**Hand-over after the visit: autonomous mobile robot base with lifting deck, and its cart**

The customer equips research laboratories. They assemble transport robots in their own workshop and sell about 50 a year. Samples and instruments now travel on hand-pushed trolleys. They want a low robot that drives under a cart, lifts it and carries it to the next room. The cart comes with it. When set down, it must stand on its own wheels and be easy to push by hand.

What they need:

- 200 kg on the deck, cart included. Users load carelessly: allow for a load centre 80 mm off the middle and 200 mm above the cart's surface.
- A cart surface of at least 700 x 800 mm.
- Passage through doors 900 mm clear with the cart on, and a turn on the spot in a 1.4 m aisle. The robot must be shorter than 1.1 m, for the goods lift.
- 1.7 m/s on the level. One building has a 12 % ramp, which it must climb fully loaded.
- 10 hours on a charge, 48 V, indoors at 0 to 45 °C. It must recharge unattended, even from flat.
- Robot and cart together under 140 kg, the limit of their service hoist.
- People walk everywhere. It must slow and stop for them on all sides, loaded or not. ISO 3691-4 applies, and ISO 13850 for the emergency stops, which must be in reach at both ends.
- Their clients run their own software, so USB, network and video connections must be reachable without tools.

Money: they aim at 16,000 euros for parts and labour, cart included. Tooling for the whole product may cost 10,000 euros at most.

Suppliers and manufacturing methods are open.

## Design

**What the ramp asks of the wheels**

I estimate the robot at 104 kg, so 304 kg climbs the ramp. The slope pulls back with 304 x 9.81 x 0.119 = 355 N. Rolling adds about 60 N and a gentle start at 0.5 m/s² another 150 N. On two 220 mm wheels that is 565 / 2 x 0.11 = 31 N m each.

Four mecanum wheels would also turn on the spot, but they need four motors, gearboxes and drives, which the price can't carry. Two driven wheels steer by their speed difference, and four bought 150 mm omni wheels carry the corners.

Each driven wheel gets a 1,000 W, 48 V servomotor of 3.2 N m and a 20:1 planetary gearbox: 3.2 x 20 x 0.9 = 57.6 N m. A 400 W motor of about 1.3 N m would give only 23, no more than the steady climb takes. At 3,000 rpm the tyre runs at 1.7 m/s. The 4 N m spring brake holds 80 N m at the wheel; the ramp asks for 20. The gearbox sits inside the hub and its bearings carry the wheel, so both motors fit end to end across the body.

**Keeping weight on the tyres**

At the foot of the ramp the front omni wheel, 295 mm ahead of the axle, is already climbing. A driven wheel midway between front and rear must then drop 295 x 0.12 / 2 = 17.7 mm, so six rigid wheels would hang the tyres in the air.

Driven wheels on plain springs could follow, but their grip wouldn't grow with the load. For the slope alone each tyre needs about 178 N of thrust, or 445 N of weight at a friction of 0.4. Springs set for that would take 890 of the empty robot's 1,020 N off the omni wheels.

So each side is a bogie: an 8 mm steel arm with the driven wheel behind its pivot and an omni wheel on its nose. The pivot lies 200 mm ahead of the axle. With 200 kg aboard it carries about 770 N, and the tyre gets 770 x 95/295 from it, 134 N from the damper's 90 N preload and some 110 N of its own weight: about 500 N, against 310 N empty. A swing of 4.3 degrees gives 18.5 mm of drop. The rear omni wheels share a rocker, so the body stands on three points.

The pivots are also the line over which the body tips forward. They stand as far forward as possible: the boss passes the omni wheel with 10 mm to spare.

**A pin that sticks out of the frame**

The wheels' load acts about 56 mm outside the side plate. A payload 80 mm to one side adds 1,962 x 80 / 492 = 320 N to that side's pivot. The 20 mm pin, of C45, then sees 1,090 x 56 = 61 N m, or 78 MPa, and twice that over a bump, about half of C45's yield point. A 3 mm plate can't hold such a pin. A socket passes through the plate and through a 20 x 50 box sill behind it, which carries the moment as torsion into two cross walls.

**Fifty millimetres, straight up**

The lift raises 200 kg and a 13 kg deck, 2.1 kN. A scissor lift folded to 15 degrees would ask about 7.8 kN of its actuator and would put the load through its joints. Four Tr20x4 screws stand directly under the deck's locating pins instead. One gearmotor turns them through a toothed belt, so they can't get out of step and only one drive is paid for. It gives 17 N m x 24/36 = 11.3 N m at the screws; at 30 % efficiency that is 5.3 kN, and I rate it at 4. At 90 rpm the deck rises 6 mm/s. Worm and screws hold the load without a brake. Four 16 mm rods in bronze bushes take side loads and form the end stops.

**A cart that finds its place**

The cart's top is 786 x 900 mm. Its rails stand 670 apart inside, and the ends of the wheel bolts clear the robot by 17 mm on each side. Parked, its feet clear the pins by 6.5 mm. The deck rises 22.5 mm to meet it, then lifts its wheels 26.5 mm off the floor.

Printed seats with funnels find a pin up to 11 mm off centre. Eight rests widen the support to 255 mm from the middle across and 320 mm lengthwise. A stop at 1.7 m/s² moves the load's line of action by 249 x 1.7 / 9.81 = 43 mm; with the 80 mm offset that is 123 mm, well inside.

If the end rests carried everything in that stop, with the load 80 mm off diagonally, one rib under the deck would see 920 N x 155 mm = 143 N m, about 95 MPa in its 25 x 40 x 4 angle, which yields at 170. If the side rests did, the front arm of the deck frame there would see 1,030 N x 118 mm = 122 N m, about 190 MPa in its 60 x 8 mm, which yields at 240. A bump could double that, past both yield points, so how much the seats take off ribs and arms has to be worked out, and what is still too weak made thicker. Deck frame, lift base and the cart's structure are aluminium because of the hoist's limit.

Parked, the cart's top is only about 480 mm high, too low to push by. A bow of 30 x 3 mm tube at each end brings the grip to 950 mm, and stays within the top's outline to keep the turning circle. A push of 250 N puts 250 x 472 / 2 = 59 N m into each leg, or 38 MPa of the 65 or so that 6063-T6 keeps beside a weld. The 3 mm top can't hold that alone, so the legs pass through it and through the outriggers under it, which reach almost to the cart's ends.

**Fifty a year and 10,000 euros of tools**

Injection moulds for a shell almost a metre long would use up the tooling money many times over. The shell is vacuum-formed from ABS, 4 mm thick, with walls leaning 2 to 3 degrees to leave the tool. Both deck cover halves come from one tool, since one is the other turned round.

The frame is mainly S235 sheet of 2 and 3 mm, laser-cut, bent and welded. Pivot bores are reamed after welding, which would otherwise pull them out of line. Most lift parts are turned from 6061 bar or cut from plate. Small shapes, such as the stop shrouds and the cart's seats, are printed in PA12. Besides the two forming tools, only the tyres need a mould.

**People around it**

Two 270 degree safety scanners on opposite corners look all round. A two-channel safety controller chooses their fields by speed, direction and deck height, and cuts torque and drops the brakes. Each end has a stop button; its shroud ends 6 mm below the mushroom so that a flat palm works it. A closed tower surrounds the lift, and a guard hanging from the deck slides inside it.

**Battery and leads**

10 h at an average of 190 W is 1.9 kWh: a 48 V, 40 Ah lithium iron phosphate pack of 18 kg. The arms and wheels block the sides, so it goes in from below, into a floating connector, and two catches hold it while its tray is off. Two contacts under the front meet a dock. The charger itself pulls in the charge relay, so a flat battery recovers.

Charge leads run along the right side, data along the left and safety lines over the battery. Leads to the motors have a free loop, since the motors swing. Client ports, breaker and charging socket sit behind a door held by a magnet.

**Building and servicing it**

The welded frame gets its rocker, then the drive units, built on the bench and slid onto their pins. Wired trays follow, then the complete lift, scanners, shell, tower and deck; the battery comes last. For service the deck lifts off whole after its pins, top plate and four rod screws. Changing the battery needs trestles, which I accept because it charges in place.

**Check against the brief**

The model that follows has none of the changes asked for below; all of them hold up its release.

- Payload: met by calculation in drive and lift, and in the deck except for bumps. The cart's welded beams, weakened by the seats' holes, must still be calculated.
- Load offset: I estimate that the tail stays down to about 2.2 m/s² on the level, but only about 1 m/s² down the ramp, with the load 100 mm forward; to be tested. Secure seating is missed: the cart has no latch and no seating sensor. Switches at the pins must keep the robot from driving with the deck raised until all four seats are down; their place, and leads that follow the deck, have to be worked out.
- Cart surface: met, 786 x 900 mm, with 810 mm of the length free between the handles.
- Cart by hand: it stands on its own four omni wheels, which roll in every direction, and has a push handle at each end. If its wheels roll as easily as the robot's, the full cart takes 60 x 200 / 304 = 39 N to keep moving; to be tested. Standing still is missed, as it has no brake. It must get one that presses on the floor, as locked omni wheels still roll sideways. Even when left on, the brake must clear floor and ramp while the robot carries the cart; its place and travel have to be worked out. A full load 80 mm off the middle both ways puts 760 N on one wheel, and the wheels are bought for 80 kg each. But on an uneven floor three wheels carry it, and one takes up to 1,962 x (0.5 + 80 / 720) = 1,200 N. That is missed; it needs wheels for at least 125 kg.
- Door, aisle and lift: met. The cart is 786 mm wide and sweeps a circle of about 1.19 m; the robot is about 990 mm long over the door's knob.
- Speed: met, 1.7 m/s.
- Ramp: torque is met; grip is to be tested. Steady climbing takes a friction of about 0.4, slightly more in reverse, and a start at 0.5 m/s² takes 565 / 1,000 = 0.57, or 0.63 with the load 80 mm to the rear. At the 0.4 reckoned with above, that start fails: pivots or preload must put more weight on the tyres without lifting the tail, and how is still open. Downhill braking is weak, so speed on slopes is held to 0.7 m/s. Stops there must take a full second, 0.7 m/s², to keep the tail down, even when the power fails and the spring brakes drop at once. That takes a friction of (355 - 60 + 304 x 0.7) / 1,000 = 0.51, or 0.57 with the load to the rear, also to be tested, and the scanners' fields must outreach the loaded stopping distance, still to be measured. When the power fails, the gentle stop is missed: the spring brakes can pull with 2 x 80 / 0.11 = 1,455 N, more than the tyres can hold, and with a friction above (355 - 60 + 304 x 1) / 1,000 = 0.6 that lifts the tail. How they can drop more gently has to be worked out.
- Supply: 48 V, met. Running time: 1,920 / 190 = 10.1 h on a new battery, with no reserve for ageing; to be tested, as is 0 to 45 °C. Aged to 80 %, the battery gives 8.1 h and misses the 10, so it must grow to 1,900 / 0.8 / 48 = 49.5, say 50 Ah, about 4.5 kg more, and further if the measured draw tops 190 W. It will be a quarter bigger and the bay is full, so the bay and what surrounds it must be laid out anew.
- Charging: unattended and from flat, met by the circuit; to be tested with the dock, which isn't in the model yet and must be designed.
- Mass: I budgeted 114 kg, but the parts add up to about 127 with the cart, 132 with the larger battery. That is still under 140, with 8 left for all the other changes, the cart's brake and stops among them; to be weighed.
- People on all sides: missed. The scanning plane lies about 305 mm up and passes over someone lying on the floor. With a cart on, its two uprights stand in that plane and hide a patch on each side. People standing round the bare robot are seen. The plane must drop below the 200 mm of ISO 3691-4's lying test body, but there the cart's rails block it: scanners and cart have to be laid out anew together.
- Standards: there is a stop at each end, but only about 260 mm above the floor. ISO 13850 recommends at least 600, so their reach is missed. The cart's handles must carry stops too, which connect as the deck lifts the cart and are lit only while they work, so that nobody trusts a dead one on a parked cart; for the bare robot one has to be worked out. ISO 13850 also wants yellow behind the red button; the shrouds are white and must change. ISO 3691-4 is missed at least until the gaps in the scanners' view are closed, the seating is watched and the power-off stop is gentle; the safety functions' performance levels must be shown too.
- Ports without tools: met.
- Parts, labour and tooling: not costed, so neither limit is shown; quotes must be in before release. Two driven wheels, one lift motor, the formed shell and laser-cut sheet serve it.

design.py (build123d, millimetres) builds the pieces and their assembly, and ends with product, the parts list, where each made piece names the folder of its shop programs. Its other words: bodies: what moves as one, the first standing still; joins: how the copies of a body hold; joints: a tree, each at 0 in the pose drawn; stops: copies that meet at the end of a range; loops: pins that close a linkage; couples: gears, screws, belts and cables; rolls: how it runs on the floor; springs: their two ends; cables: drawn only; order: each copy with the way it comes from, and how far; show: about six seconds of the product at work; along: threaded on before the wire is fixed; carries: the load of its use; yearly: how many are made in a year; spec: the ratings, loads, sizes and flows of such a product; drives: what moves each axis; tools: tool points with their payload. Part 1 of 4:

FILE: design.py
"""Autonomous mobile robot base with a lifting deck, carrying its cart.

x is the robot's right, y forward, z up; the origin lies on the floor between the drive wheels.
"""

import functools
import math

from build123d import *


SIDES = (1, -1)  # right and left, or front and rear
CLEAR = {3: 3.4, 4: 4.5, 5: 5.5, 6: 6.6, 8: 9, 10: 11}  # clearance holes, ISO 273
SINK = {3: 6.8, 4: 9, 5: 11.3, 8: 18}  # countersinks for ISO 10642 heads
CLINCH_HOLE = {4: 5.4, 5: 6.4, 6: 8.7}  # for self-clinching nuts
LEAD_IN, PRESS, ALU_BEND = 0.5, 0.045, 4  # chamfer of seats; interference of bushes; inside radius of 3 mm aluminium

# Shell. A row is (z, half width, half length, plan radius).
SHELL_WALL, SHELL_BOTTOM, SHELL_TOP = 4, 43, 284
SHELL_ROWS = [(SHELL_BOTTOM, 311.5, 490, 160), (74, 310.5, 489, 159), (85, 308.5, 483, 156), (290, 298.5, 475, 147)]
SHELL_BEVEL = ((SHELL_TOP, 289.5, 448, 130), (0.54, 0.74, 0.6))  # top row, and its growth for each mm down
SHELL_OPENING = (320, 620, 20)  # under the tower
ROOF, ROOF_END_SCREW, ROOF_SIDE_SCREW = SHELL_TOP - SHELL_WALL, (115, 385), (230, 195)
ROOF_SCREWS = [(s * x, e * y) for x, y in (ROOF_END_SCREW, ROOF_SIDE_SCREW) for e in SIDES for s in SIDES]
STAY_W, STAY_T, STAY_Z, STAY_X, STAY_PAD = 20, 2, 172, 297, (14, 3)
SHELL_SOCKET = (70, 312, 255)  # a hand reaches it through the opening
PANEL_Z, PANEL, PANEL_T = 160, (214, 98), 2
PANEL_FRAME, PANEL_FRAME_T, PANEL_WINDOW = (246, 115), 10, (184, 76, 8)
PANEL_FRAME_HOLES = [(u * 115, v * 49) for u in SIDES for v in SIDES]
PANEL_R, PANEL_PLAY, PANEL_SEAT, KNOB_X = 3, 0.5, PANEL_FRAME_T - PANEL_T, 99
KEEPER, MAGNET = (10, 3), (10, 3)  # the knob's steel nut, and the magnet that holds the door shut by it
HINGE_PIN, HINGE_KNURL, KNUCKLE_BORE, KNUCKLE_CURL = (4, 20), 0.08, 4.2, 270  # the door's left edge is curled round two pins
KNUCKLE_R = KNUCKLE_BORE / 2 + PANEL_T
HINGE_X, HINGE_Z, HINGE_GRIP = KNUCKLE_R - PANEL[0] / 2, PANEL_FRAME_T - KNUCKLE_R, (PANEL_FRAME[1] - PANEL[1]) / 2 - PANEL_PLAY
PANEL_SWING = 2 * math.degrees(math.atan2(KNUCKLE_R + PANEL_PLAY, KNUCKLE_R))  # until the door lies on the frame's edge
CAMERA_Z, CAMERA_SLOT, BEZEL, BEZEL_T = 209, (164, 30), (172, 38), 2
BADGE_Z, BADGE, BADGE_T, BADGE_HOLES = 234, (122, 32), 1.5, [(-55, 0), (55, 0)]
BUTTON_Z, STOP_X, RESET_X = 264, 26, -25
STOP_HOLE, SHELL_STOP_HOLE, SHELL_RESET_HOLE = 22.3, 22.5, 16.5  # panel holes for 22 and 16 mm buttons, IEC 60947-5-1
SHROUD, SHROUD_BASE, SHROUD_CHEEK = (53, 42, 18), 2, 8  # 6 lower than the mushroom, for a flat palm (ISO 13850)
SKIRT_SCREW_Z = 62
TOWER, TOWER_CUT, TOWER_T = (210, 340), 55, 1.5
TOWER_TOP = 369  # a finger's 25 mm stay free under the lowered deck and its frame's arms
PILLAR_D, PILLAR_SPIGOT, PILLAR_HOLE, PILLAR_THREAD = 20, 10, 11, 14
SCANNER_AT, SCANNER_Z, SCANNER_HOLE = (215, -355), 188, 102
SCANNER_FEET = [(-7, 27), (-7, -30), (33, 0)]

# Deck, lowered. It stands RAISED above that.
STROKE, RAISED = 50, 49
DECK_TOP, DECK_PLATE, DECK_PLATE_T = 407, (552, 836, 118), 1.5
COVER_WALL, COVER_TOP = 3, DECK_TOP - DECK_PLATE_T
COVER_ROWS = [(362, 291, 440, 125), (410, 289, 423, 122)]
COVER_BEVEL = ((COVER_TOP, 278, 420.5, 119), (0.5, 0.9, 0.6))
COVER_HOLES = [(u * x, y) for x, y in ((188, -145), (120, -318)) for u in SIDES]
DECK_FRAME, DECK_FRAME_T = (400, 660, 72), 8
DECK_UNDER = COVER_TOP - COVER_WALL - DECK_FRAME_T
DECK_EAR = (255, 60)  # reach and width of the frame's arms under the cart's side rests
RIB, RIB_X = (25, 40, 4, 620), 140  # angles under the frame, which bring the load of the cart's rests to the columns
RIB_HOLES = [(16, v * y) for v in SIDES for y in (127, 163, 290)]
GUARD_INSET, GUARD_H, GUARD_HOLES = 5, 80, [(189, y) for y in (-220, 0, 220)]  # slides in the tower
PIN_X, PIN_Y, PIN_D, PIN_H, PIN_RIM, PIN_SPIGOT = 120, 145, 62, 16, 11, 24
PINS = [(PIN_X, PIN_Y), (-PIN_X, PIN_Y), (-PIN_X, -PIN_Y), (PIN_X, -PIN_Y)]

# Welded frame
FRAME_T, FLOOR_T, FLOOR_Z, FLOOR_END, FLOOR_LIP, SIDE_X, SIDE_END = 3, 2, 47, 481, 71, 190, 440
FLOOR_TOP, SIDE_IN = FLOOR_Z + FLOOR_T, SIDE_X - FRAME_T
SIDE_TOP, SIDE_LOW, SIDE_LIP = 227, 180, 160
BATTERY, BATTERY_Y, BATTERY_PLAY, BATTERY_WALL_T = (306, 256, 150), 187, 2, 2  # 11.8 litres for 2 kWh
BATTERY_PAD, BATTERY_Z = (290, 14, 7), FLOOR_Z + 5  # the tray squeezes the pads by 2
BATTERY_TOP, BATTERY_BAY = BATTERY_Z + BATTERY[2], BATTERY[1] / 2 + BATTERY_PLAY
BATTERY_TRAY, BATTERY_TRAY_HOLES = (318, 2 * BATTERY_BAY + 46), [(u * 100, BATTERY_Y + v * (BATTERY_BAY + 12)) for u in SIDES for v in SIDES]
BATTERY_SOCKET, BATTERY_SOCKET_Y = (40, 14, 12), 20 - BATTERY[1] / 2
CATCH, CATCH_X, CATCH_TRAVEL, CATCH_LEDGE, CATCH_HOLES = (28, 44, 20), 171, 9, (10, 15), [(0, -15), (0, 15)]
STRAP_X, STRAP_HOLE, SADDLE_X = 20, BATTERY_BAY + 16, 70
GROMMET_X, GROMMET_Z, GROMMET_HOLE, CABLE_RING_AT = 168, (157, 176), 30, (-100, 194)
BEAM, BEAM_WALL, BEAM_Z, SILL = 40, 2, 84, (20, 50)
ROCKER_BAY, ROCKER_WALL_TOP, ROCKER_BUFFER_X, ROCKER_SWING, BRIDGE = 55, 121, 172, 2.2, (24, 136, 10)

# Drive wheels
WHEEL_D, WHEEL_W, WHEEL_X, RIM_D, TYRE_EDGE = 220, 70, 257, 184, 5
AXLE_Z = WHEEL_D / 2
TREAD_T, TYRE_WALL, RIM_WALL = 8, 6, 5
WEB_X, WEB_T, HUB_PILOT, HUB_CIRCLE, HUB_WINDOW = 272, 10, 40, 63, 25
RATIO, REDUCER_PILOT, REDUCER_CIRCLE, REDUCER_FLANGE, ADAPTER = 20, 104, 128, 12, 22
MOTOR_FLANGE, MOTOR_PILOT, MOTOR_CIRCLE, MOTOR_SHAFT = 80, 70, 90, 19  # 80 mm servo flange
MOTOR_SOCKETS, MOTOR_SOCKET_END = {"power": -55, "brake": -129, "encoder": -158}, 52  # along the shaft from the flange, and off it

# Suspension. Each swing arm is a bogie with a drive wheel behind its pivot and an omni wheel ahead; the body stands on both pivots and the rocker.
# So the tyres' load grows with the payload, and SWING lets them sink 18.5 below the omni wheels, where the foot of a 12 % ramp asks for 17.6.
PIVOT_Y, PIVOT_D, PIVOT_PLAY, ARM_PLAY, SWING = 200, 20, 0.5, 0.1, 4.3
BUSH_BORE, BUSH_D, BUSH_L, BUSH_FLANGE, BOSS_D = 20.06, 23, 20, 1.5, 32  # pressing in closes the bore by 0.037
BOSS_HOLE, ARM_SOCKET_L, ROCKER_LUG_L = BOSS_D + 0.2, 26, 12
ARM_D, ARM_T, ARM_TAIL, ARM_SHOULDER, ARM_BOSS_L = 192, 8, 12, 32, 80
ARM_X = SIDE_X + PIVOT_PLAY + BUSH_FLANGE
ARM_OUT, ARM_PIN_X = ARM_X + ARM_T, ARM_X - BUSH_FLANGE - ARM_PLAY - ARM_SOCKET_L
ROCKER_BOSS_L = 2 * (ROCKER_BAY - PIVOT_PLAY - BUSH_FLANGE)
ARM_PIN_GRIP, ROCKER_PIN_GRIP = ARM_SOCKET_L + ARM_BOSS_L + 2 * (ARM_PLAY + BUSH_FLANGE), 2 * (ROCKER_BAY + ROCKER_LUG_L)
PIVOT_FIT, PIN_PRESS = 0.02, 0.04  # a pin runs with 0.04 of play in its bushes, and is tight in the frame
PIN_HEAD, PIN_RELIEF, PIN_END, CLIP_GAP, CLIP_GROOVE = (24, 3), 1, 7, 1.2, (19, 1.3)  # groove to DIN 471; a shim is chosen to fill the gap
DAMPER_Y, DAMPER_X, DAMPER_L, DAMPER_TRAVEL, EYE_D, EYE_W, POST_T = -145, 227, 147, 28, 12, 16, 10
SLEEVE_COLLAR = DAMPER_X - EYE_W / 2 - ARM_OUT
SLEEVE_L, SLEEVE_BORE = SLEEVE_COLLAR + EYE_W + 0.4, 8.2
SPRING_D, SPRING_WIRE, SPRING_SEAT, SPRING_FITTED, SPRING_FREE = 36, 3.2, 26, 90, 120
BUFFER_D, BUFFER_H, BUFFER_Y = 20, 10, -165
BUFFER_RISE = (ARM_TAIL + BUFFER_D / 2 + (PIVOT_Y - BUFFER_Y) * math.sin(math.radians(SWING))) / math.cos(math.radians(SWING))
ARM_STOPS = [(BUFFER_Y, AXLE_Z + s * BUFFER_RISE) for s in SIDES]

# Omni wheels
OMNI_D, OMNI_Y, OMNI_ROW, ROLLERS, ROLLER_D, ROLLER_L = 150, 295, 17.5, 6, 34, 44
OMNI_Z, ROLLER_R = OMNI_D / 2, (OMNI_D - ROLLER_D) / 2
PAD, PAD_X, PAD_T, FORK_T, FORK_GAP, FORK_TOP, FORK_TIP = (88, 48, 5), ARM_X, ARM_T, 4, 74, 157, -14
PAD_HOLES = [(u * 34, v * 14) for u in SIDES for v in SIDES]
FORK_X = PAD_X + PAD_T
OMNI_X = FORK_X + FORK_T + FORK_GAP / 2

# Lift. Heights count from the top of its base.
BASE, BASE_T = (2 * SIDE_X - 8, 500), 8  # it comes down between the damper posts
BASE_Z = SIDE_TOP + BASE_T
BASE_HOLES = [(u * 170, v * y) for u in SIDES for v in SIDES for y in (80, 180)]
PILLARS = [(u * 175, y) for u in SIDES for y in (-225, 0, 225)]
PILLAR_L = ROOF - BASE_Z
GUIDES = [(x, math.copysign(215, y)) for x, y in PINS]
HOUSING_D, HOUSING_DROP, HOUSING_FLANGE, HOUSING_CIRCLE = 42, 22, (62, 6), 52
BEARING, BEARING_PRESS, BEARING_LEDGE, THRUST_SEAT = (15, 32, 9), 0.014, 27, 1  # 7002 above and 6002 below, in seats of fit M7
SCREW_D, SCREW_LEAD, SCREW_TOP, JOURNAL = 20, 4, 140, 15
PULLEY_Z, PULLEY_H, BELT_Z, BELT_W, BELT_T, BELT_PITCH = THRUST_SEAT + BEARING[2], 24, 17, 15, 1.7, 5
SCREW_TEETH, MOTOR_TEETH, IDLER_D, IDLER_H = 24, 36, 30, 36
IDLERS, LIFT_MOTOR_Y, LIFT_SHAFT = [(-52, -112), (52, -112)], -199, 14
HAT_W, HAT_H, GEARBOX_CIRCLE, GEARBOX_PILOT = 90, 45, 65, 30
HAT_HOLES = [(u * 68, v * 24) for u in SIDES for v in SIDES]
NUT_Z, NUT_D, NUT_L, NUT_FLANGE, NUT_CIRCLE = 40, 30, 40, (58, 10), 47
COLUMN_D, COLUMN_BORE, COLUMN_CAP, FLANGE_T = 36, 24, 16, 8
COLUMN_L = DECK_UNDER - BASE_Z - NUT_Z - NUT_FLANGE[1]
ROD_D, ROD_PLAY, ROD_Z, ROD_THREAD, ROD_COUNTERBORE, STOP_WASHER_T = 16, 0.05, 12, 18, (16, 4.6), 4
ROD_L = DECK_UNDER - BASE_Z - ROD_Z
GUIDE_D, GUIDE_L, GUIDE_FLANGE, GUIDE_CIRCLE, GUIDE_ROOM, GUIDE_LEDGE = 32, 110, 56, 45, 25, 18
GUIDE_BUSH, WIPER = (20, 40), (24, 5)
SWITCH_X, SWITCH_TAIL, SWITCH_FEET = 62, 20, [(-16, 0), (-32, 0)]
SWITCH_Z = (NUT_Z + 1, NUT_Z + NUT_FLANGE[1] + FLANGE_T + STROKE - 1)  # each sees a flange's edge 1 mm before the hard stop

# Electrics. A unit is (width, length, height), with a screwed ear at each end of its length.
TRAY_T, EAR, EAR_T = 3, 10, 3
POWER_TRAY, POWER_Y = (300, 160), -128
POWER_TRAY_HOLES = [(u * 140, POWER_Y + v * 70) for u in SIDES for v in SIDES]
REAR_TRAY_W, PORT_Y, PORT_Z, BREAKER_Z = 260, -452, 178, 147
REAR_TRAY_HOLES = [(u * 120, -OMNI_Y + v * (ROCKER_BAY + 18)) for u in SIDES for v in SIDES]
PORTS = {"USB port": (-70, -35), "Video port": (0,), "Ethernet port": (35, 70)}
SERVICE_PORTS = {"Charge socket": (62, BREAKER_Z), "Brake release": (-62, BREAKER_Z)}
BREAKER_HOLES = [(-26, 0), (26, 0)]
FRONT_TRAY, FRONT_Y, FRONT_SPACER = (354, 140), 392, 25
FRONT_TRAY_HOLES = [(u * x, y) for x, y in ((169, 352), (150, 448)) for u in SIDES]
POWER_Z, REAR_Z, FRONT_Z = FLOOR_TOP + TRAY_T, ROCKER_WALL_TOP + TRAY_T, FLOOR_TOP + FRONT_SPACER + TRAY_T
UNITS = {  # size, height of its seat, and (x, y, turn) of each copy
    "Servo drive": ((38, 110, 80), POWER_Z, [(105, POWER_Y, 0), (-105, POWER_Y, 0)]),
    "Lift drive": ((28, 110, 65), POWER_Z, [(-62, POWER_Y, 0)]),
    "Contactor": ((40, 42, 55), POWER_Z, [(10, POWER_Y - 34, 0), (10, POWER_Y + 34, 0)]),
    "Precharge relay": ((24, 42, 30), POWER_Z, [(-28, POWER_Y + 34, 0)]),
    "Charge relay": ((28, 42, 35), POWER_Z, [(-28, POWER_Y - 34, 0)]),
    "Power block": ((34, 110, 30), POWER_Z, [(58, POWER_Y, 0)]),
    "Main fuse": ((24, 42, 22), BATTERY_TOP, [(-80, BATTERY_Y - STRAP_HOLE, 90)]),  # under a window of the lift base
    "Charge fuse": ((24, 42, 22), REAR_Z, [(-39, -225, 90)]),
    "Converter 24 V": ((64, 60, 28), REAR_Z, [(-78, -290, 0)]),
    "Converter 12 V": ((64, 60, 28), REAR_Z, [(0, -290, 0)]),
    "Converter 5 V": ((44, 60, 22), REAR_Z, [(78, -290, 0)]),
    "Computer": ((98, 150, 55), FRONT_Z, [(-72, 377, 90)]),
    "Router": ((56, 74, 26), FRONT_Z, [(50, 375, 0)]),
    "Inertial sensor": ((30, 36, 14), BASE_Z, [(0, 15, 0)]),
}
SOUNDER_AT, SOUND_HOLE = (100, 445), 32  # it hangs in the front tray and sounds down through the floor
RAIL_AT, RAIL_HOLES = (124, 380), [(-25, 0), (25, 0)]
BOARD, BOARD_R, BOARD_AT, BOARD_T, BOARD_SPACER = (150, 60), 3, (0, -365), 1.6, 8
BOARD_HOLES = [(x, v * 25) for x in (-70, 0, 70) for v in SIDES]
BOARD_PLUGS = {"supply": (-54, 22), "left brake": (-32, 22), "precharge": (-16, 22), "contactor 1": (14, 22), "contactor 2": (31, 22), "right brake": (48, 22),
               "feeds": (-55, -22), "logic": (-37, -22), "release": (10, -22), "docked": (20, -22), "control": (46, -22)}
CAMERA, CAMERA_FACE, CAMERA_POST_Y, CAMERA_SOCKET = (165, 40, 30), 470, 460, 50
CAMERA_HOLES, CAMERA_FEET = [(-50, 443), (50, 443)], [(-22, 442), (22, 442)]
SCANNER_BRACKET_HOLES = [(-415, 158), (-390, 158)]
READER, READER_AT, FLOOR_GROMMET_AT, FLOOR_GROMMET_HOLE = (60, 110, 8), (-120, 148), (-171, 148), 18
CONTACT_BLOCK, CONTACT_Y, CONTACT_X, CONTACT = (166, 86, 8), 388, 47, (8, 40, 13)
CONTACT_BLOCK_HOLES = [(u * 74, v * 33) for u in SIDES for v in SIDES]
CONTACT_HOLES, CONTACT_BACK, CONTACT_TAB, CONTACT_LUG_Z, CONTACT_COLLAR = (-11, 11), -18, (12, 25), 18, (30, 46, 5)
KEEL = 21

# Cart, as it rests on the raised pins
CART_TOP, CART_TOP_Z, CART_T = (786, 900, 25), 505, 3
CART_HOLES = [(u * x, v * y) for x, y in ((280, 240), (55, 220)) for u in SIDES for v in SIDES]
CART_X, CART_RAIL, CART_RAIL_Z, CART_UPRIGHT = 360, (50, 820, 150), 118, 190
CART_BEAM, SEAT_FOOT, SEAT_SPIGOT = (690, 100, 40), (129, 98, 6), (76, 13)
SEAT_HOLE, SEAT_BORE, SEAT_MOUTH, SEAT_FUNNEL = SEAT_SPIGOT[0] + 0.4, PIN_D + 2, PIN_D + 22, 8  # takes a pin 11 off centre up a slope of 39 degrees
# Eight rests let the lifted cart bear on the deck out to 255 across and 320 along, past its own wheels at the ends
OUTRIGGER, REST, REST_SPIGOT, REST_HOLE = (40, 245), (34, 40), (12, 6), 12.5
CART_HANDLE, CART_LEG_Y = (30, 515, 60), 420  # tube, height of the grip above the legs' feet, bend; 810 stay free between the handles
CART_LEG_HOLE, CART_LEGS = CART_HANDLE[0] + 0.2, [(u * RIB_X, v * CART_LEG_Y) for u in SIDES for v in SIDES]
REST_X, REST_Y = DECK_EAR[0] - REST[0] / 2, 300
OUTRIGGER_Y = PIN_Y + (CART_BEAM[1] + OUTRIGGER[1]) / 2
CART_BEAM_Z = DECK_TOP + RAISED + SEAT_FOOT[2]
CART_UPRIGHT_L = CART_TOP_Z - CART_T - CART_RAIL_Z - CART_RAIL[2]
CART_WHEEL_D, CART_WHEEL_Y, CART_AXLE_Z, CART_SLOT = 203, 293, 128, (44, 208, 6)
CART_ROLLERS, CART_ROLLER_D, CART_ROW = 16, 19, 10


# ---------------------------------------------------------------- features

CUT = Mode.SUBTRACT


def on(point, way=(0, 0, 1), across=None):
    """The place whose z axis runs along way."""
    return Location(Plane(point, x_dir=across, z_dir=way))


def polar(diameter, count, start=0):
    turns = [math.radians(start + 360 * k / count) for k in range(count)]
    return [(diameter / 2 * math.cos(a), diameter / 2 * math.sin(a)) for a in turns]


def about(centre, points):
    return [(centre[0] + x, centre[1] + y) for x, y in points]


def block(xs, ys, zs, mode=Mode.ADD):
    with Locations((sum(xs) / 2, sum(ys) / 2, sum(zs) / 2)):
        Box(abs(xs[1] - xs[0]), abs(ys[1] - ys[0]), abs(zs[1] - zs[0]), mode=mode)


def barrel(d, z0, z1, points=((0, 0),), plane=Plane.XY, mode=Mode.ADD):
    """Cylinders square to a plane, from z0 to z1 above it."""
    with Locations(*[plane.location * Pos(x, y, (z0 + z1) / 2) for x, y in points]):
        Cylinder(d / 2, abs(z1 - z0), mode=mode)


def bore(d, z0, z1, points=((0, 0),), plane=Plane.XY):
    barrel(d, z0, z1, points, plane, CUT)


def countersink(size, z, depth, points=((0, 0),)):
    with Locations(*[(x, y, z) for x, y in points]):
        CounterSinkHole(CLEAR[size] / 2, SINK[size] / 2, depth, 90)


def rims(part, *circles):
    """The circular edges (diameter, z) about the z axis."""
    round_ones = part.edges().filter_by(GeomType.CIRCLE)
    return [e for e in round_ones for d, z in circles if abs(2 * e.radius - d) < 1e-3 and (e.arc_center - Vector(0, 0, z)).length < 1e-3]


def half_section(*steps):
    """The half section of a round piece, from its corners (diameter, z)."""
    with BuildSketch(Plane.XZ) as section:
        with BuildLine():
            Polyline([(d / 2, z) for d, z in steps], close=True)
        make_face()
    return section.sketch


def folded(plane, t, *line, r=None):
    """The section of a sheet along its middle line, bent to an inside radius of r, or else of t."""
    points = [Vector(p) for p in line]
    ways = [(b - a).normalized() for a, b in zip(points, points[1:])]
    turns = list(zip(ways[:1] + ways, ways + ways[-1:]))
    shifts = [Vector(-a.Y - b.Y, a.X + b.X) * (t / 2 / (1 + a.dot(b))) for a, b in turns]
    with BuildSketch(plane) as section:
        with BuildLine():
            Polyline([p + s for p, s in zip(points, shifts)] + [p - s for p, s in zip(points, shifts)][::-1], close=True)
        make_face()
        for p, s, (a, b) in list(zip(points, shifts, turns))[1:-1]:
            inward = s if a.cross(b).Z > 0 else -s
            fillet(section.vertices().sort_by_distance(p + inward)[0], r or t)
            fillet(section.vertices().sort_by_distance(p - inward)[0], (r or t) + t)
    return section.sketch


def rounded(plane, w, h, r, points=((0, 0),)):
    with BuildSketch(plane) as outline:
        with Locations(*points):
            if 2 * r < min(w, h):
                RectangleRounded(w, h, r)
            else:
                SlotOverall(max(w, h), min(w, h), rotation=90 * (h > w))
    return outline.sketch


def slab(w, h, r, z0, z1, points=((0, 0),), plane=Plane.XY, mode=Mode.ADD):
    """Rounded rectangles on a plane, from z0 to z1 above it."""
    extrude(rounded(plane.offset(z0), w, h, r, points), z1 - z0, dir=plane.z_dir, mode=mode)


def hexagon(flats, z0, z1, mode=Mode.ADD):
    with BuildSketch(Plane.XY.offset(z0)) as outline:
        RegularPolygon(flats / 2, 6, major_radius=False)
    extrude(outline.sketch, z1 - z0, mode=mode)


def wall_plane(row_a, row_b, z, way, along=0):
    """The plane of a straight stretch of wall between two rows: x runs level, y up the wall and z out of it."""
    k = 1 if way[0] else 2
    lean = (row_a[k] - row_b[k]) / (row_b[0] - row_a[0])
    out, level = Vector(*way, 0), Vector(-way[1], way[0], 0)
    return Plane(out * (row_a[k] - lean * (z - row_a[0])) + level * along + Vector(0, 0, z), x_dir=level, z_dir=out + Vector(0, 0, lean))


def bevel_row(bevel, z):
    (top, *sizes), growth = bevel
    return (z, *(size + (top - z) * rate for size, rate in zip(sizes, growth)))


PANEL_WALL = wall_plane(*SHELL_ROWS[2:], PANEL_Z, (0, -1))
CAMERA_WALL = wall_plane(*SHELL_ROWS[2:], CAMERA_Z, (0, 1))
SKIRT_WALL = wall_plane(*SHELL_ROWS[:2], SKIRT_SCREW_Z, (0, -1))
BADGE_WALLS = [wall_plane(*SHELL_ROWS[2:], BADGE_Z, (s, 0)) for s in SIDES]
STOP_WALLS, RESET_WALLS = ([wall_plane(bevel_row(SHELL_BEVEL, 0), SHELL_BEVEL[0], BUTTON_Z, (0, s), -s * x) for s in SIDES] for x in (STOP_X, RESET_X))
SCANNERS = [(s * SCANNER_AT[0], s * SCANNER_AT[1]) for s in SIDES]


def unit_places(name):
    _, z, copies = UNITS[name]
    return [Pos(x, y, z) * Rot(Z=turn) for x, y, turn in copies]


def ear_holes(size):
    return [(0, v * (size[1] + EAR) / 2) for v in SIDES]


def unit_screws(z):
    """The screw places of all units that sit at this height."""
    return [place * Pos(x, y, EAR_T) for name, (size, seat, _) in UNITS.items() if seat == z for place in unit_places(name) for x, y in ear_holes(size)]


def in_plan(places):
    return [(p.position.X, p.position.Y) for p in places]


# ---------------------------------------------------------------- skin


def tub(rows, bevel, blends, wall, past):
    """A solid tub: walls through the rows, cut by a shoulder bevel. With wall, the room inside; it may run on past the rim."""

    def outlines(table):
        sized = []
        for k, row in enumerate(table):
            pairs = [pair for pair in (table[max(k - 1, 0):k + 1], table[k:k + 2]) if len(pair) == 2]
            if len(pairs) == 2:
                lean = [[math.atan2(a[i] - b[i], b[0] - a[0]) for a, b in pairs] for i in (1, 2, 3)]
                drop = wall * math.sin(sum(lean[1]) / 2) / math.cos((lean[1][0] - lean[1][1]) / 2)
                sized.append((row[0] - drop, *(v - wall / math.cos(min(p)) + drop * math.tan(min(p)) for v, p in zip(row[1:], lean))))
            else:
                (a, b), drop = pairs[0], (past if k == 0 else wall)
                lean = [(a[i] - b[i]) / (b[0] - a[0]) for i in (1, 2, 3)]
                sized.append((row[0] - drop, *(v - wall * math.hypot(1, p) + drop * p for v, p in zip(row[1:], lean))))
        return [rounded(Plane.XY.offset(z), 2 * x, 2 * y, r) for z, x, y, r in sized]

    def level(part, z0, z1):
        return [e for e in part.edges() if z0 < e.bounding_box().min.Z and e.bounding_box().max.Z < z1]

    top = bevel[0][0]
    with BuildPart() as body:
        loft(outlines(rows), ruled=True)
        loft(outlines([bevel_row(bevel, rows[0][0] - 20), bevel[0]]), ruled=True, mode=Mode.INTERSECT)
        fillet(level(body, rows[-2][0] + 5, top - wall - 1), blends[0] - wall)
        fillet(body.faces().sort_by(Axis.Z)[-1].edges(), blends[1] - wall)
        for row, radius in zip(rows[1:-1], (12 - wall, 8 + wall)):  # the step of the lip
            fillet(level(body, row[0] - 2.5, row[0] + 1), radius)
    return body.part


@functools.cache
def shell_body(wall=0, past=0):
    return tub(SHELL_ROWS, SHELL_BEVEL, (14, 10), wall, past)


@functools.cache
def cover_body(wall=0, past=0):
    return tub(COVER_ROWS, COVER_BEVEL, (12, 7), wall, past)


def make_shell():
    with BuildPart() as shell:
        add(shell_body())
        add(shell_body(SHELL_WALL, 5), mode=CUT)
        slab(*SHELL_OPENING, SHELL_TOP - 10, SHELL_TOP + 1, mode=CUT)
        bore(SCANNER_HOLE, SHELL_TOP - 6, SHELL_TOP + 1, SCANNERS)
        bore(PILLAR_HOLE, SHELL_TOP - 10, SHELL_TOP + 1, PILLARS)
        countersink(4, SHELL_TOP, 10, ROOF_SCREWS)
        slab(*PANEL_WINDOW, -10, 10, plane=Plane(PANEL_WALL.origin, (1, 0, 0), (0, -1, 0)), mode=CUT)
        slab(*CAMERA_SLOT, CAMERA_SLOT[1] / 2, -10, 10, plane=Plane(CAMERA_WALL.origin, (1, 0, 0), (0, 1, 0)), mode=CUT)
        bore(CLEAR[4], -6, 1, PANEL_FRAME_HOLES, PANEL_WALL)
        bore(CLEAR[5], -6, 1, plane=SKIRT_WALL)
        for badge, stop, reset in zip(BADGE_WALLS, STOP_WALLS, RESET_WALLS):
            bore(CLEAR[3], -6, 1, BADGE_HOLES, badge)
            bore(SHELL_STOP_HOLE, -6, 1, plane=stop)
            bore(SHELL_RESET_HOLE, -6, 1, plane=reset)
    return shell.part


def octagon_half(inset, high, lip, holes, hole):
    """One side and one end of the tower's outline, standing on a lip that reaches in to x = lip."""
    x, y, t = TOWER[0] - inset - TOWER_T / 2, TOWER[1] - inset - TOWER_T / 2, TOWER_T
    cut, flange = TOWER_CUT - inset * (2 - math.sqrt(2)), 250
    line = [(x - cut / 2, -y + cut / 2), (x, -y + cut), (x, y - cut), (x - cut, y), (-x + cut, y), (-x + cut / 2, y - cut / 2)]
    with BuildPart() as half:
        extrude(folded(Plane.XY, t, *line), high, dir=(0, 0, 1))
        block((x - t, x + t), (-flange - t, flange + t), (0, 3 * t), CUT)  # bend reliefs
        extrude(folded(Plane.XZ, t, (x, 10), (x, t / 2), (lip, t / 2)), flange, both=True)
        bore(hole, 0, t, holes)
    return half.part


def make_tower_half():
    """The seams lie behind the scanners."""
    return octagon_half(0, TOWER_TOP - SHELL_TOP, SHELL_OPENING[0] / 2 + 3, PILLARS[:3], CLEAR[6])


def make_guard_half():
    """Hangs from the deck into the tower, and keeps hands out of the lift over the whole stroke"""
    return octagon_half(GUARD_INSET, GUARD_H, GUARD_HOLES[0][0] - 9, GUARD_HOLES, CLEAR[4])


def make_deck_cover():
    """The rear half; turned round, it is the front one."""
    with BuildPart() as cover:
        add(cover_body())
        add(cover_body(COVER_WALL, 5), mode=CUT)
        split(bisect_by=Plane.XZ.offset(0.5))
        bore(PIN_SPIGOT + 1, COVER_TOP - 5, COVER_TOP, PINS[2:])
        bore(ROD_COUNTERBORE[0] + 1, COVER_TOP - 5, COVER_TOP, GUIDES[2:])  # over the rods' screws, so that the deck lifts off whole
        countersink(3, COVER_TOP, 5, COVER_HOLES)
    return cover.part


def make_deck_plate():
    with BuildPart() as plate:
        slab(*DECK_PLATE, 0, DECK_PLATE_T)
        bore(PIN_SPIGOT + 0.5, 0, DECK_PLATE_T, PINS)
    return plate.part


def make_locating_pin():
    drop = DECK_PLATE_T + COVER_WALL
    with BuildPart() as pin:
        revolve(half_section((0, -drop), (PIN_SPIGOT, -drop), (PIN_SPIGOT, 0), (PIN_D, 0), (PIN_D, PIN_RIM), (22, PIN_H), (0, PIN_H)), Axis.Z)
        chamfer(rims(pin, (PIN_SPIGOT, -drop), (PIN_D, PIN_RIM)), LEAD_IN)
        countersink(8, PIN_H, 30)
    return pin.part


def make_panel_frame():
    seat, (w, h) = PANEL_SEAT, (size + 2 * PANEL_PLAY for size in PANEL)
    with BuildPart() as frame:
        slab(*PANEL_FRAME, 5, 0, PANEL_FRAME_T)
        fillet(frame.faces().sort_by(Axis.Z)[-1].edges(), 2)
        slab(w, h, PANEL_R + PANEL_PLAY, seat, PANEL_FRAME_T, mode=CUT)
        slab(*PANEL_WINDOW, 0, seat, mode=CUT)
        bore(CLEAR[4], 0, PANEL_FRAME_T, PANEL_FRAME_HOLES)
        block((-w / 2, HINGE_X + KNUCKLE_R + 1), (-h / 2, h / 2), (0, PANEL_FRAME_T), CUT)  # the knuckle turns in it
        bore(HINGE_PIN[0], -PANEL_FRAME[1] / 2, PANEL_FRAME[1] / 2, [(HINGE_X, HINGE_Z)], Plane.XZ)
        bore(KEEPER[0] + 1, seat - KEEPER[1], seat, [(KNOB_X, 0)])
        bore(MAGNET[0] + 0.4, seat - KEEPER[1] - MAGNET[1], seat, [(KNOB_X, 0)])
    return frame.part


def make_service_panel():
    """A door that is pulled open by its knob."""
    w, h = PANEL
    with BuildPart() as panel:
        block((HINGE_X, w / 2), (-h / 2, h / 2), (0, PANEL_T))
        fillet(panel.edges().filter_by(Axis.Z).group_by(Axis.X)[-1], PANEL_R)
        revolve(panel.faces().sort_by(Axis.X)[0], Axis((HINGE_X, 0, -KNUCKLE_BORE / 2), (0, -1, 0)), KNUCKLE_CURL)
        bore(CLEAR[4], 0, PANEL_T, [(KNOB_X, 0)])
    return panel.part


def make_camera_bezel():
    w, h = (size - 4 for size in CAMERA_SLOT)
    with BuildPart() as bezel:
        slab(*BEZEL, BEZEL[1] / 2, 0, BEZEL_T)
        slab(w, h, h / 2, 0, BEZEL_T, mode=CUT)
    return bezel.part


def make_stop_shroud():
    """An arch over the mushroom; its cheeks fall away, so that fingers can twist the head free."""
    w, h, high = SHROUD
    with BuildPart() as shroud:
        with BuildSketch() as arch:
            with Locations((0, 1)):
                Rectangle(w, h)
            fillet(arch.vertices().group_by(Axis.Y)[-1], 22)
            fillet(arch.vertices().group_by(Axis.Y)[0], 2)
        extrude(amount=high)
        with BuildSketch(Plane.XY.offset(SHROUD_BASE)) as room:
            with Locations((0, -2)):
                Rectangle(w - 8, h)
            fillet(room.vertices().group_by(Axis.Y)[-1], 19)
        extrude(amount=high, mode=CUT)
        with BuildSketch(Plane.YZ):
            Polygon((-h, SHROUD_CHEEK), (2, SHROUD_CHEEK), (14, high), (-h, high), align=None)
        extrude(amount=w, both=True, mode=CUT)
        bore(STOP_HOLE, 0, SHROUD_BASE)
    return shroud.part


def make_badge():
    with BuildPart() as badge:
        slab(*BADGE, BADGE[1] / 2, 0, BADGE_T)
        bore(CLEAR[3], 0, BADGE_T, BADGE_HOLES)
    return badge.part


def make_shell_pillar():
    """The shell lies on its shoulder; the screw clamps the tower on its spigot and spares the plastic"""
    top = PILLAR_L + SHELL_WALL
    with BuildPart() as pillar:
        revolve(half_section((0, 0), (PILLAR_D, 0), (PILLAR_D, PILLAR_L), (PILLAR_SPIGOT, PILLAR_L), (PILLAR_SPIGOT, top), (0, top)), Axis.Z)
        chamfer(rims(pillar, (PILLAR_D, 0), (PILLAR_D, PILLAR_L), (PILLAR_SPIGOT, top)), LEAD_IN)
        for z, s in ((0, 1), (top, -1)):
            revolve(half_section((0, z), (5, z), (5, z + s * PILLAR_THREAD), (4.2, z + s * PILLAR_THREAD), (4.2, z + s * (PILLAR_THREAD + 3)), (0, z + s * (PILLAR_THREAD + 4.25))), Axis.Z, mode=CUT)
    return pillar.part


def make_shell_stay():
    """Welded to a side plate: its head carries the shell's roof, its foot keeps the wall off the tyre"""
    t, x = STAY_T, SIDE_X + STAY_T / 2
    line = [(ROOF_SIDE_SCREW[0] + 12, ROOF - t / 2), (x, ROOF - t / 2), (x, STAY_Z - t / 2), (STAY_X - t / 2, STAY_Z - t / 2), (STAY_X - t / 2, STAY_Z - 20)]
    with BuildPart() as stay:
        extrude(folded(Plane.XZ, t, *line), STAY_W / 2, both=True)
        bore(CLINCH_HOLE[4], ROOF - t, ROOF, [(ROOF_SIDE_SCREW[0], 0)])
    return stay.part


def make_socket_bracket():
    """The front one. It stiffens the roof behind the buttons and brings their socket to the opening"""
    t, (x, y, z), (span, row) = TRAY_T, SHELL_SOCKET, ROOF_END_SCREW
    with BuildPart() as bracket:
        extrude(folded(Plane.YZ.offset(x), t, (row, ROOF - t / 2), (y + t / 2, ROOF - t / 2), (y + t / 2, z - 19), r=ALU_BEND), 22, both=True)
        slab(2 * span + 24, 24, 5, ROOF - t, ROOF, [(0, row)])
        bore(CLINCH_HOLE[4], ROOF - t, ROOF, ROOF_SCREWS[:2])
        bore(STOP_HOLE, -y - t, -y, [(x, z)], Plane.XZ)
    return bracket.part


# ---------------------------------------------------------------- frame


def make_floor():
    """Its rear lip leans with the shell, which is screwed to it; the front one stands clear."""
    t, flat, lip = FLOOR_T, FLOOR_END - 2 * FLOOR_T, 145
    span, middle = (FLOOR_Z, FLOOR_TOP), FLOOR_Z + t / 2
    rear = [SKIRT_WALL.from_local_coords((0, z - SKIRT_SCREW_Z, -SHELL_WALL - t / 2)).Y for z in (middle, FLOOR_LIP)]
    with BuildPart() as floor:
        with BuildSketch(Plane.XY.offset(FLOOR_Z)):
            Polygon((SIDE_X, -SIDE_END), (SIDE_X, SIDE_END), (lip, flat), (-lip, flat), (-SIDE_X, SIDE_END), (-SIDE_X, -SIDE_END), (-lip, -flat), (lip, -flat), align=None)
        extrude(amount=t)
        for s, (foot, top) in zip(SIDES, ([FLOOR_END - t / 2] * 2, rear)):
            extrude(folded(Plane.YZ, t, (s * (flat - 10), middle), (foot, middle), (top, FLOOR_LIP)), lip, both=True)
        slab(POWER_TRAY[0] - 44, POWER_TRAY[1] - 22, 6, *span, [(0, POWER_Y)], mode=CUT)  # the tray closes it
        slab(BATTERY[0] + 2 * BATTERY_PLAY, 2 * BATTERY_BAY, 5, *span, [(0, BATTERY_Y)], mode=CUT)  # the battery goes in from below
        slab(110, 60, 10, *span, [(-75, 0), (75, 0)], mode=CUT)  # cooling air for the motors
        slab(36, 64, 6, *span, [(s * SIDE_X, 0) for s in SIDES], mode=CUT)  # the gearboxes sink into these
        slab(300, 76, 10, *span, [(0, -OMNI_Y)], mode=CUT)
        slab(130, 70, 10, *span, [(-80, -415), (80, -415)], mode=CUT)
        slab(CONTACT_COLLAR[0] + 1, CONTACT_COLLAR[1] + 1, 4, *span, [(s * CONTACT_X, CONTACT_Y + CONTACT_BACK) for s in SIDES], mode=CUT)
        for s in SIDES:
            slab(CATCH_TRAVEL + 8, 8, 4, *span, [(s * CATCH_X, BATTERY_Y)], mode=CUT)
            bore(CLEAR[4], *span, about((s * CATCH_X, BATTERY_Y), CATCH_HOLES))
        bore(FLOOR_GROMMET_HOLE, *span, [FLOOR_GROMMET_AT])
        bore(SOUND_HOLE, *span, [SOUNDER_AT])
        bore(CLINCH_HOLE[5], *span, POWER_TRAY_HOLES + FRONT_TRAY_HOLES + BATTERY_TRAY_HOLES)
        bore(CLINCH_HOLE[4], *span, about((0, CONTACT_Y), CONTACT_BLOCK_HOLES))
        bore(CLINCH_HOLE[5], -SHELL_WALL - t - 1, 0, plane=SKIRT_WALL)
    return floor.part


def side_plate(side):
    """The right side plate, with the scanner's holes at the rear (side 1) or at the front."""
    t, plane, high = FRAME_T, Plane.YZ.offset(SIDE_IN), BASE[1] / 2
    with BuildPart() as plate:
        with BuildSketch(plane):
            half = [(SIDE_END, FLOOR_TOP), (SIDE_END, SIDE_LOW - 10), (SIDE_END - 10, SIDE_LOW), (high + 20, SIDE_LOW), (high, SIDE_TOP - 20), (high, SIDE_TOP - 10)]
            Polygon(*half, *[(-y, z) for y, z in half[::-1]], align=None)
        extrude(amount=t)
        extrude(folded(Plane.XZ, t, (SIDE_X - t / 2, SIDE_TOP - 15), (SIDE_X - t / 2, SIDE_TOP - t / 2), (SIDE_LIP, SIDE_TOP - t / 2)), high, both=True)
        slab(110, 266, 20, 0, t, [(0, FLOOR_TOP)], plane, CUT)  # the motor swings in it
        slab(112, 140, 8, 0, t, [(-OMNI_Y, FLOOR_TOP)], plane, CUT)  # the rocker passes through it
        slab(60, 70, 10, 0, t, [(-398, 103), (398, 103), (-105, 125)], plane, CUT)
        slab(80, 30, 10, 0, t, [(262, 156), (120, 168)], plane, CUT)
        bore(BOSS_HOLE, 0, t, [(PIVOT_Y, AXLE_Z)], plane)
        bore(CLEAR[8], 0, t, ARM_STOPS, plane)
        bore(CLEAR[4], 0, t, [CABLE_RING_AT], plane)
        bore(CLINCH_HOLE[5], 0, t, [(side * y, z) for y, z in SCANNER_BRACKET_HOLES], plane)
        bore(CLINCH_HOLE[6], SIDE_TOP - t, SIDE_TOP, BASE_HOLES[:4])
    return plate.part


def make_right_side_plate():
    return side_plate(1)


def make_left_side_plate():
    with BuildPart() as plate:
        add(side_plate(-1))
        mirror(about=Plane.YZ, mode=Mode.REPLACE)
    return plate.part


def cross_wall(t, top, lip):
    """A wall between the side plates; its face lies at y = 0, its lip points to +y."""
    extrude(folded(Plane.YZ, t, (t / 2, FLOOR_TOP), (t / 2, top - t / 2), (lip, top - t / 2)), SIDE_IN, both=True)


def battery_wall(grommet_z):
    t = BATTERY_WALL_T
    cross_wall(t, BATTERY_TOP, 26)
    slab(115, 95, 12, -t, 0, [(-72, 118), (72, 118)], Plane.XZ, CUT)
    bore(GROMMET_HOLE, -t, 0, [(s * GROMMET_X, grommet_z) for s in SIDES], Plane.XZ)
    bore(CLINCH_HOLE[5], BATTERY_TOP - t, BATTERY_TOP, [(s * STRAP_X, STRAP_HOLE - BATTERY_BAY) for s in SIDES])


def make_front_wall():
    """Its corners are cut down for the scanner."""
    with BuildPart() as wall:
        battery_wall(GROMMET_Z[0])
        slab(100, 60, 6, -30, 1, [(s * SIDE_IN, SIDE_LOW + 30) for s in SIDES], Plane.XZ, CUT)
    return wall.part


def make_battery_wall():
    """Behind the battery; its lip carries the main fuse."""
    with BuildPart() as wall:
        battery_wall(GROMMET_Z[1])
        bore(CLINCH_HOLE[4], BATTERY_TOP - BATTERY_WALL_T, BATTERY_TOP, [(-x, STRAP_HOLE - BATTERY_BAY) for x, _ in in_plan(unit_screws(BATTERY_TOP))])
    return wall.part


def make_rocker_wall():
    with BuildPart() as wall:
        cross_wall(FRAME_T, ROCKER_WALL_TOP, 27)
        bore(BOSS_HOLE, -FRAME_T, 0, [(0, BEAM_Z)], Plane.XZ)
        bore(30, -FRAME_T, 0, [(s * x, BEAM_Z - 2) for s in SIDES for x in (60, 105, 150)], Plane.XZ)
        bore(CLINCH_HOLE[5], ROCKER_WALL_TOP - FRAME_T, ROCKER_WALL_TOP, [(x, y + OMNI_Y - ROCKER_BAY) for x, y in REAR_TRAY_HOLES[::2]])
        nuts = in_plan([place * Pos(x, y) for place in unit_places("Charge fuse") for x, y in ear_holes(UNITS["Charge fuse"][0])])
        bore(10, ROCKER_WALL_TOP - FRAME_T, ROCKER_WALL_TOP, [(x, y + OMNI_Y - ROCKER_BAY) for x, y in nuts])  # room for two nuts of the tray
    return wall.part


def make_buffer_bridge():
    """Lies across both rocker walls; the rocker's buffer hangs under it."""
    with BuildPart() as bridge:
        slab(*BRIDGE[:2], 4, 0, BRIDGE[2])
        bore(6, 0, BRIDGE[2])
    return bridge.part


def box_tube(plane, w, h, wall, length):
    slab(w, h, wall, -length / 2, length / 2, plane=plane)
    with Locations(plane.location):
        Box(w - 2 * wall, h - 2 * wall, length, mode=CUT)


def make_sill():
    """Lies along a side plate from the front wall to the battery wall, and takes the moment of the arm's pin."""
    with BuildPart() as sill:
        box_tube(Plane.XZ, *SILL, BEAM_WALL, 2 * BATTERY_BAY)
        bore(BOSS_HOLE, -SILL[0], SILL[0], [(PIVOT_Y - BATTERY_Y, 0)], Plane.YZ)
    return sill.part


def make_fork_pad():
    with BuildPart() as pad:
        slab(*PAD, 0, PAD_T)
        bore(6, 0, PAD_T, PAD_HOLES)
        bore(10, 0, PAD_T, [(0, OMNI_Z - BEAM_Z)])
    return pad.part


def make_damper_post():
    with BuildPart() as post:
        with BuildSketch() as outline:
            Polygon((-22, -74), (22, -74), (22, -35), (13, 14), (-13, 14), (-22, -35), align=None)
            fillet(outline.vertices(), 6)
        extrude(amount=POST_T)
        bore(8, 0, POST_T)
    return post.part


def make_battery_strap():
    """A cross that the battery is pushed up against: screwed to both walls, its arms flared down the battery's sides."""
    t, x = BATTERY_WALL_T, BATTERY[0] / 2 + BATTERY_WALL_T / 2
    with BuildPart() as strap:
        extrude(folded(Plane.XZ, t, (-x - 4, -25), (-x, t / 2), (x, t / 2), (x + 4, -25)), 15, both=True)
        slab(2 * STRAP_X + 24, 2 * STRAP_HOLE + 18, 5, 0, t)
        slab(*(size + 4 for size in BATTERY_SOCKET[:2]), 2, 0, t, [(0, BATTERY_SOCKET_Y)], mode=CUT)
        bore(CLEAR[5], 0, t, [(u * STRAP_X, v * STRAP_HOLE) for u in SIDES for v in SIDES])
    return strap.part


def make_battery_tray():
    """Closes the floor under the battery and presses it up; with the tray off, the battery hangs on its two catches."""
    span = (FLOOR_Z - TRAY_T, FLOOR_Z)
    with BuildPart() as tray:
        slab(*BATTERY_TRAY, 8, *span, [(0, BATTERY_Y)])
        slab(200, 196, 12, *span, [(25, BATTERY_Y)], mode=CUT)
        bore(CLEAR[5], *span, BATTERY_TRAY_HOLES)
        bore(CLINCH_HOLE[4], *span, about(READER_AT, ear_holes(READER)))
    return tray.part


# ---------------------------------------------------------------- running gear


def make_swing_arm():
    """x runs forward from the drive axle and y up. Its nose is the pad of the front fork."""
    nose, pad, tail = OMNI_Y + PAD[0] / 2, BEAM_Z - AXLE_Z, BUFFER_Y - 15
    with BuildPart() as arm:
        with BuildSketch() as outline:
            Circle(ARM_D / 2)
            Polygon((0, pad - PAD[1] / 2), (nose, pad - PAD[1] / 2), (nose, pad + PAD[1] / 2), (PIVOT_Y, ARM_SHOULDER), (0, 55), align=None)
            half = [(-60, 36), (DAMPER_Y, ARM_TAIL), (tail, ARM_TAIL)]
            Polygon(*half, *[(x, -y) for x, y in half[::-1]], align=None)
            fillet([v for v in outline.vertices() if abs(math.hypot(v.X, v.Y) - ARM_D / 2) < 0.01 and abs(v.Y) > 1], 15)
            fillet([v for v in outline.vertices() if not tail + 1 < v.X < nose - 1], PAD[2])
        extrude(amount=ARM_T)
        bore(REDUCER_PILOT + 0.3, 0, ARM_T)
        bore(BOSS_HOLE, 0, ARM_T, [(PIVOT_Y, 0)])
        bore(8, 0, ARM_T, polar(REDUCER_CIRCLE, 6) + [(DAMPER_Y, 0)])
        bore(6, 0, ARM_T, about((OMNI_Y, pad), PAD_HOLES))
        bore(10, 0, ARM_T, [(OMNI_Y, OMNI_Z - AXLE_Z)])
    return arm.part


def pivot_boss(hole, length):
    with BuildPart() as boss:
        revolve(half_section((hole, 0), (BOSS_D, 0), (BOSS_D, length), (hole, length)), Axis.Z)
        chamfer(boss.edges().filter_by(GeomType.CIRCLE), LEAD_IN)
    return boss.part


def make_arm_boss():
    return pivot_boss(BUSH_D, ARM_BOSS_L)


def make_rocker_boss():
    return pivot_boss(BUSH_D, ROCKER_BOSS_L)


def make_arm_socket():
    return pivot_boss(PIVOT_D, ARM_SOCKET_L)


def make_rocker_lug():
    return pivot_boss(PIVOT_D, ROCKER_LUG_L)


def pivot_pin(grip, seat):
    """The head bears at z = 0; the seat under it is pressed into the frame."""
    d, tight, groove = PIVOT_D - PIVOT_FIT, PIVOT_D + PIN_PRESS, -grip - CLIP_GAP
    end = -grip - PIN_END
    with BuildPart() as pin:
        revolve(half_section((0, end), (d, end), (d, -seat), (tight, -seat), (tight, 0), (PIN_HEAD[0], 0), PIN_HEAD, (0, PIN_HEAD[1])), Axis.Z)
        chamfer(rims(pin, (d, end)), 1)
        chamfer(rims(pin, PIN_HEAD), LEAD_IN)
        with Locations((0, 0, -PIN_RELIEF)):
            Torus(tight / 2, PIN_RELIEF, mode=CUT)  # the grinding wheel runs out in it
        revolve(half_section((CLIP_GROOVE[0], groove), (PIVOT_D, groove), (PIVOT_D, groove - CLIP_GROOVE[1]), (CLIP_GROOVE[0], groove - CLIP_GROOVE[1])), Axis.Z, mode=CUT)
    return pin.part


def make_arm_pin():
    return pivot_pin(ARM_PIN_GRIP, ARM_SOCKET_L)


def make_rocker_pin():
    return pivot_pin(ROCKER_PIN_GRIP, ROCKER_LUG_L)


def make_damper_sleeve():
    d = EYE_D - 0.06
    with BuildPart() as sleeve:
        revolve(half_section((SLEEVE_BORE, 0), (19, 0), (19, SLEEVE_COLLAR), (d, SLEEVE_COLLAR), (d, SLEEVE_L), (SLEEVE_BORE, SLEEVE_L)), Axis.Z)
        chamfer(rims(sleeve, (19, 0), (d, SLEEVE_L)), LEAD_IN)
    return sleeve.part

def make_suspension_spring():
    with BuildPart() as spring:
        barrel(SPRING_D, 0, SPRING_FITTED)
        bore(SPRING_D - 2 * SPRING_WIRE, 0, SPRING_FITTED)
    return spring.part


RIM_Z = (WHEEL_X - WHEEL_W / 2 - WEB_X, WHEEL_X + WHEEL_W / 2 - WEB_X)  # from the face that seats on the reducer


def make_wheel_hub():
    (z0, z1), rim = RIM_Z, WHEEL_D - 2 * TREAD_T
    inside, dish, step = rim - 2 * RIM_WALL, RIM_D - 2 * RIM_WALL, z1 - TYRE_WALL
    with BuildPart() as hub:
        revolve(half_section((HUB_PILOT, 0), (inside, 0), (inside, z0), (rim, z0), (rim, step), (RIM_D, step), (RIM_D, z1), (dish, z1), (dish, WEB_T), (HUB_PILOT, WEB_T)), Axis.Z)
        fillet(rims(hub, (inside, 0), (dish, WEB_T)), 3)
        chamfer(rims(hub, (HUB_PILOT, 0), (inside, z0), (dish, z1)), 1)
        bore(CLEAR[8], 0, WEB_T, polar(HUB_CIRCLE, 6))
        bore(HUB_WINDOW, 0, WEB_T, polar(124, 6, 30))  # lightening holes
    return hub.part


def make_tyre():
    """Non-marking polyurethane of 93 Shore A, moulded on the hub; it wraps the rim's outer edge."""
    (z0, z1), rim = RIM_Z, WHEEL_D - 2 * TREAD_T
    with BuildPart() as tyre:
        revolve(half_section((rim, z0), (WHEEL_D, z0), (WHEEL_D, z1), (RIM_D, z1), (RIM_D, z1 - TYRE_WALL), (rim, z1 - TYRE_WALL)), Axis.Z)
        chamfer(rims(tyre, (WHEEL_D, z0), (WHEEL_D, z1)), TYRE_EDGE)
    return tyre.part


def make_rocker_tube():
    with BuildPart() as tube:
        box_tube(Plane.YZ, BEAM, BEAM, BEAM_WALL, 2 * PAD_X)
        bore(BOSS_HOLE, -BEAM, BEAM, plane=Plane.XZ)
    return tube.part


def make_wheel_fork():
    """The origin is on the axle, at the pad; y is up and z outward."""
    t, top, rise = FORK_T, FORK_TOP - OMNI_Z - FORK_T / 2, BEAM_Z - OMNI_Z
    outer, neck = FORK_GAP + 1.5 * t, 26
    with BuildPart() as fork:
        extrude(folded(Plane.YZ, t, (FORK_TIP, t / 2), (top, t / 2), (top, outer), (FORK_TIP + t, outer)), neck, both=True)
        with BuildSketch():
            half = [(PAD[0] / 2, FORK_TIP), (PAD[0] / 2, 34), (neck, 56)]
            Polygon(*half, *[(-x, y) for x, y in half[::-1]], align=None)
        extrude(amount=t)
        fillet(fork.edges().filter_by(Axis.Z).group_by(Axis.Y)[0], 6)
        bore(10.5, 0, FORK_GAP + 2 * t)
        bore(CLEAR[6], 0, t, about((0, rise), PAD_HOLES))
    return fork.part


# ---------------------------------------------------------------- lift


def flange_holes(centres, circle):
    return [p for centre in centres for p in about(centre, polar(circle, 3, 90 if centre[1] < 0 else 270))]


def make_lift_base():
    span = (-BASE_T, 0)
    with BuildPart() as base:
        slab(*BASE, 6, *span)
        slab(110, 190, 15, *span, [(-95, 5), (95, 5)], mode=CUT)
        slab(150, 55, 15, *span, [(0, 203)], mode=CUT)
        slab(50, 60, 15, *span, [(0, -200), (0, 90), (0, -60)], mode=CUT)
        bore(HOUSING_D, *span, PINS)
        chamfer([e for e in base.faces().sort_by(Axis.Z)[-1].edges().filter_by(GeomType.CIRCLE) if abs(2 * e.radius - HOUSING_D) < 1e-3], LEAD_IN)
        bore(CLEAR[6], *span, BASE_HOLES)
        bore(8, *span, IDLERS)
        bore(6, *span, about((0, LIFT_MOTOR_Y), HAT_HOLES))
        bore(5, *span, flange_holes(PINS, HOUSING_CIRCLE) + flange_holes(GUIDES, GUIDE_CIRCLE) + about((SWITCH_X, PIN_Y), SWITCH_FEET))
        bore(4, *span, in_plan(unit_screws(BASE_Z)))
        with Locations(Rot(X=180)):
            countersink(5, BASE_T, BASE_T, PILLARS)
    return base.part


def make_bearing_housing():
    """Two bearings, back to back against its ledge, take the screw's load and the belt's pull."""
    (flange, t), low, top, body, boss = HOUSING_FLANGE, -HOUSING_DROP, PULLEY_Z, HOUSING_D - 0.05, 40
    seat, tight = low + BEARING[2], BEARING[1] - BEARING_PRESS
    with BuildPart() as housing:
        revolve(half_section((tight, low), (body, low), (body, 0), (flange, 0), (flange, t), (boss, t), (boss, top), (tight, top), (tight, THRUST_SEAT),
                             (BEARING_LEDGE, THRUST_SEAT), (BEARING_LEDGE, seat), (tight, seat)), Axis.Z)
        chamfer(rims(housing, (tight, low), (body, low), (flange, t), (boss, top), (tight, top)), LEAD_IN)
        bore(CLEAR[5], 0, t, polar(HOUSING_CIRCLE, 3, 90))
    return housing.part


def make_lift_column():
    """Stands on the nut's flange and carries the deck under a locating pin. Its M8 thread takes an eyebolt when the robot is hoisted."""
    flange, seat, roof = NUT_FLANGE[0], NUT_L - NUT_FLANGE[1] + 2, COLUMN_L - COLUMN_CAP
    with BuildPart() as column:
        revolve(half_section((NUT_D + 0.05, 0), (flange, 0), (flange, FLANGE_T), (COLUMN_D, FLANGE_T), (COLUMN_D, COLUMN_L), (8, COLUMN_L), (8, roof),
                             (COLUMN_BORE, roof), (COLUMN_BORE, seat), (NUT_D + 0.05, seat)), Axis.Z)
        chamfer(rims(column, (NUT_D + 0.05, 0), (flange, 0), (COLUMN_D, COLUMN_L)), LEAD_IN)
        bore(CLEAR[5], 0, FLANGE_T, polar(NUT_CIRCLE, 3, 90))
    return column.part


def make_guide_housing():
    """The roof of its lower room stops the rod's washer at full stroke."""
    roof, wiper = ROD_Z + STROKE, GUIDE_L - WIPER[1]
    seat = wiper - GUIDE_BUSH[1]
    with BuildPart() as housing:
        revolve(half_section((GUIDE_ROOM, 0), (GUIDE_FLANGE, 0), (GUIDE_FLANGE, FLANGE_T), (GUIDE_D, FLANGE_T), (GUIDE_D, GUIDE_L), (WIPER[0], GUIDE_L), (WIPER[0], wiper),
                             (GUIDE_BUSH[0], wiper), (GUIDE_BUSH[0], seat), (GUIDE_LEDGE, seat), (GUIDE_LEDGE, roof), (GUIDE_ROOM, roof)), Axis.Z)
        chamfer(rims(housing, (GUIDE_FLANGE, 0), (GUIDE_D, GUIDE_L), (WIPER[0], GUIDE_L), (GUIDE_BUSH[0], wiper)), LEAD_IN)
        bore(CLEAR[5], 0, FLANGE_T, polar(GUIDE_CIRCLE, 3, 90))
    return housing.part
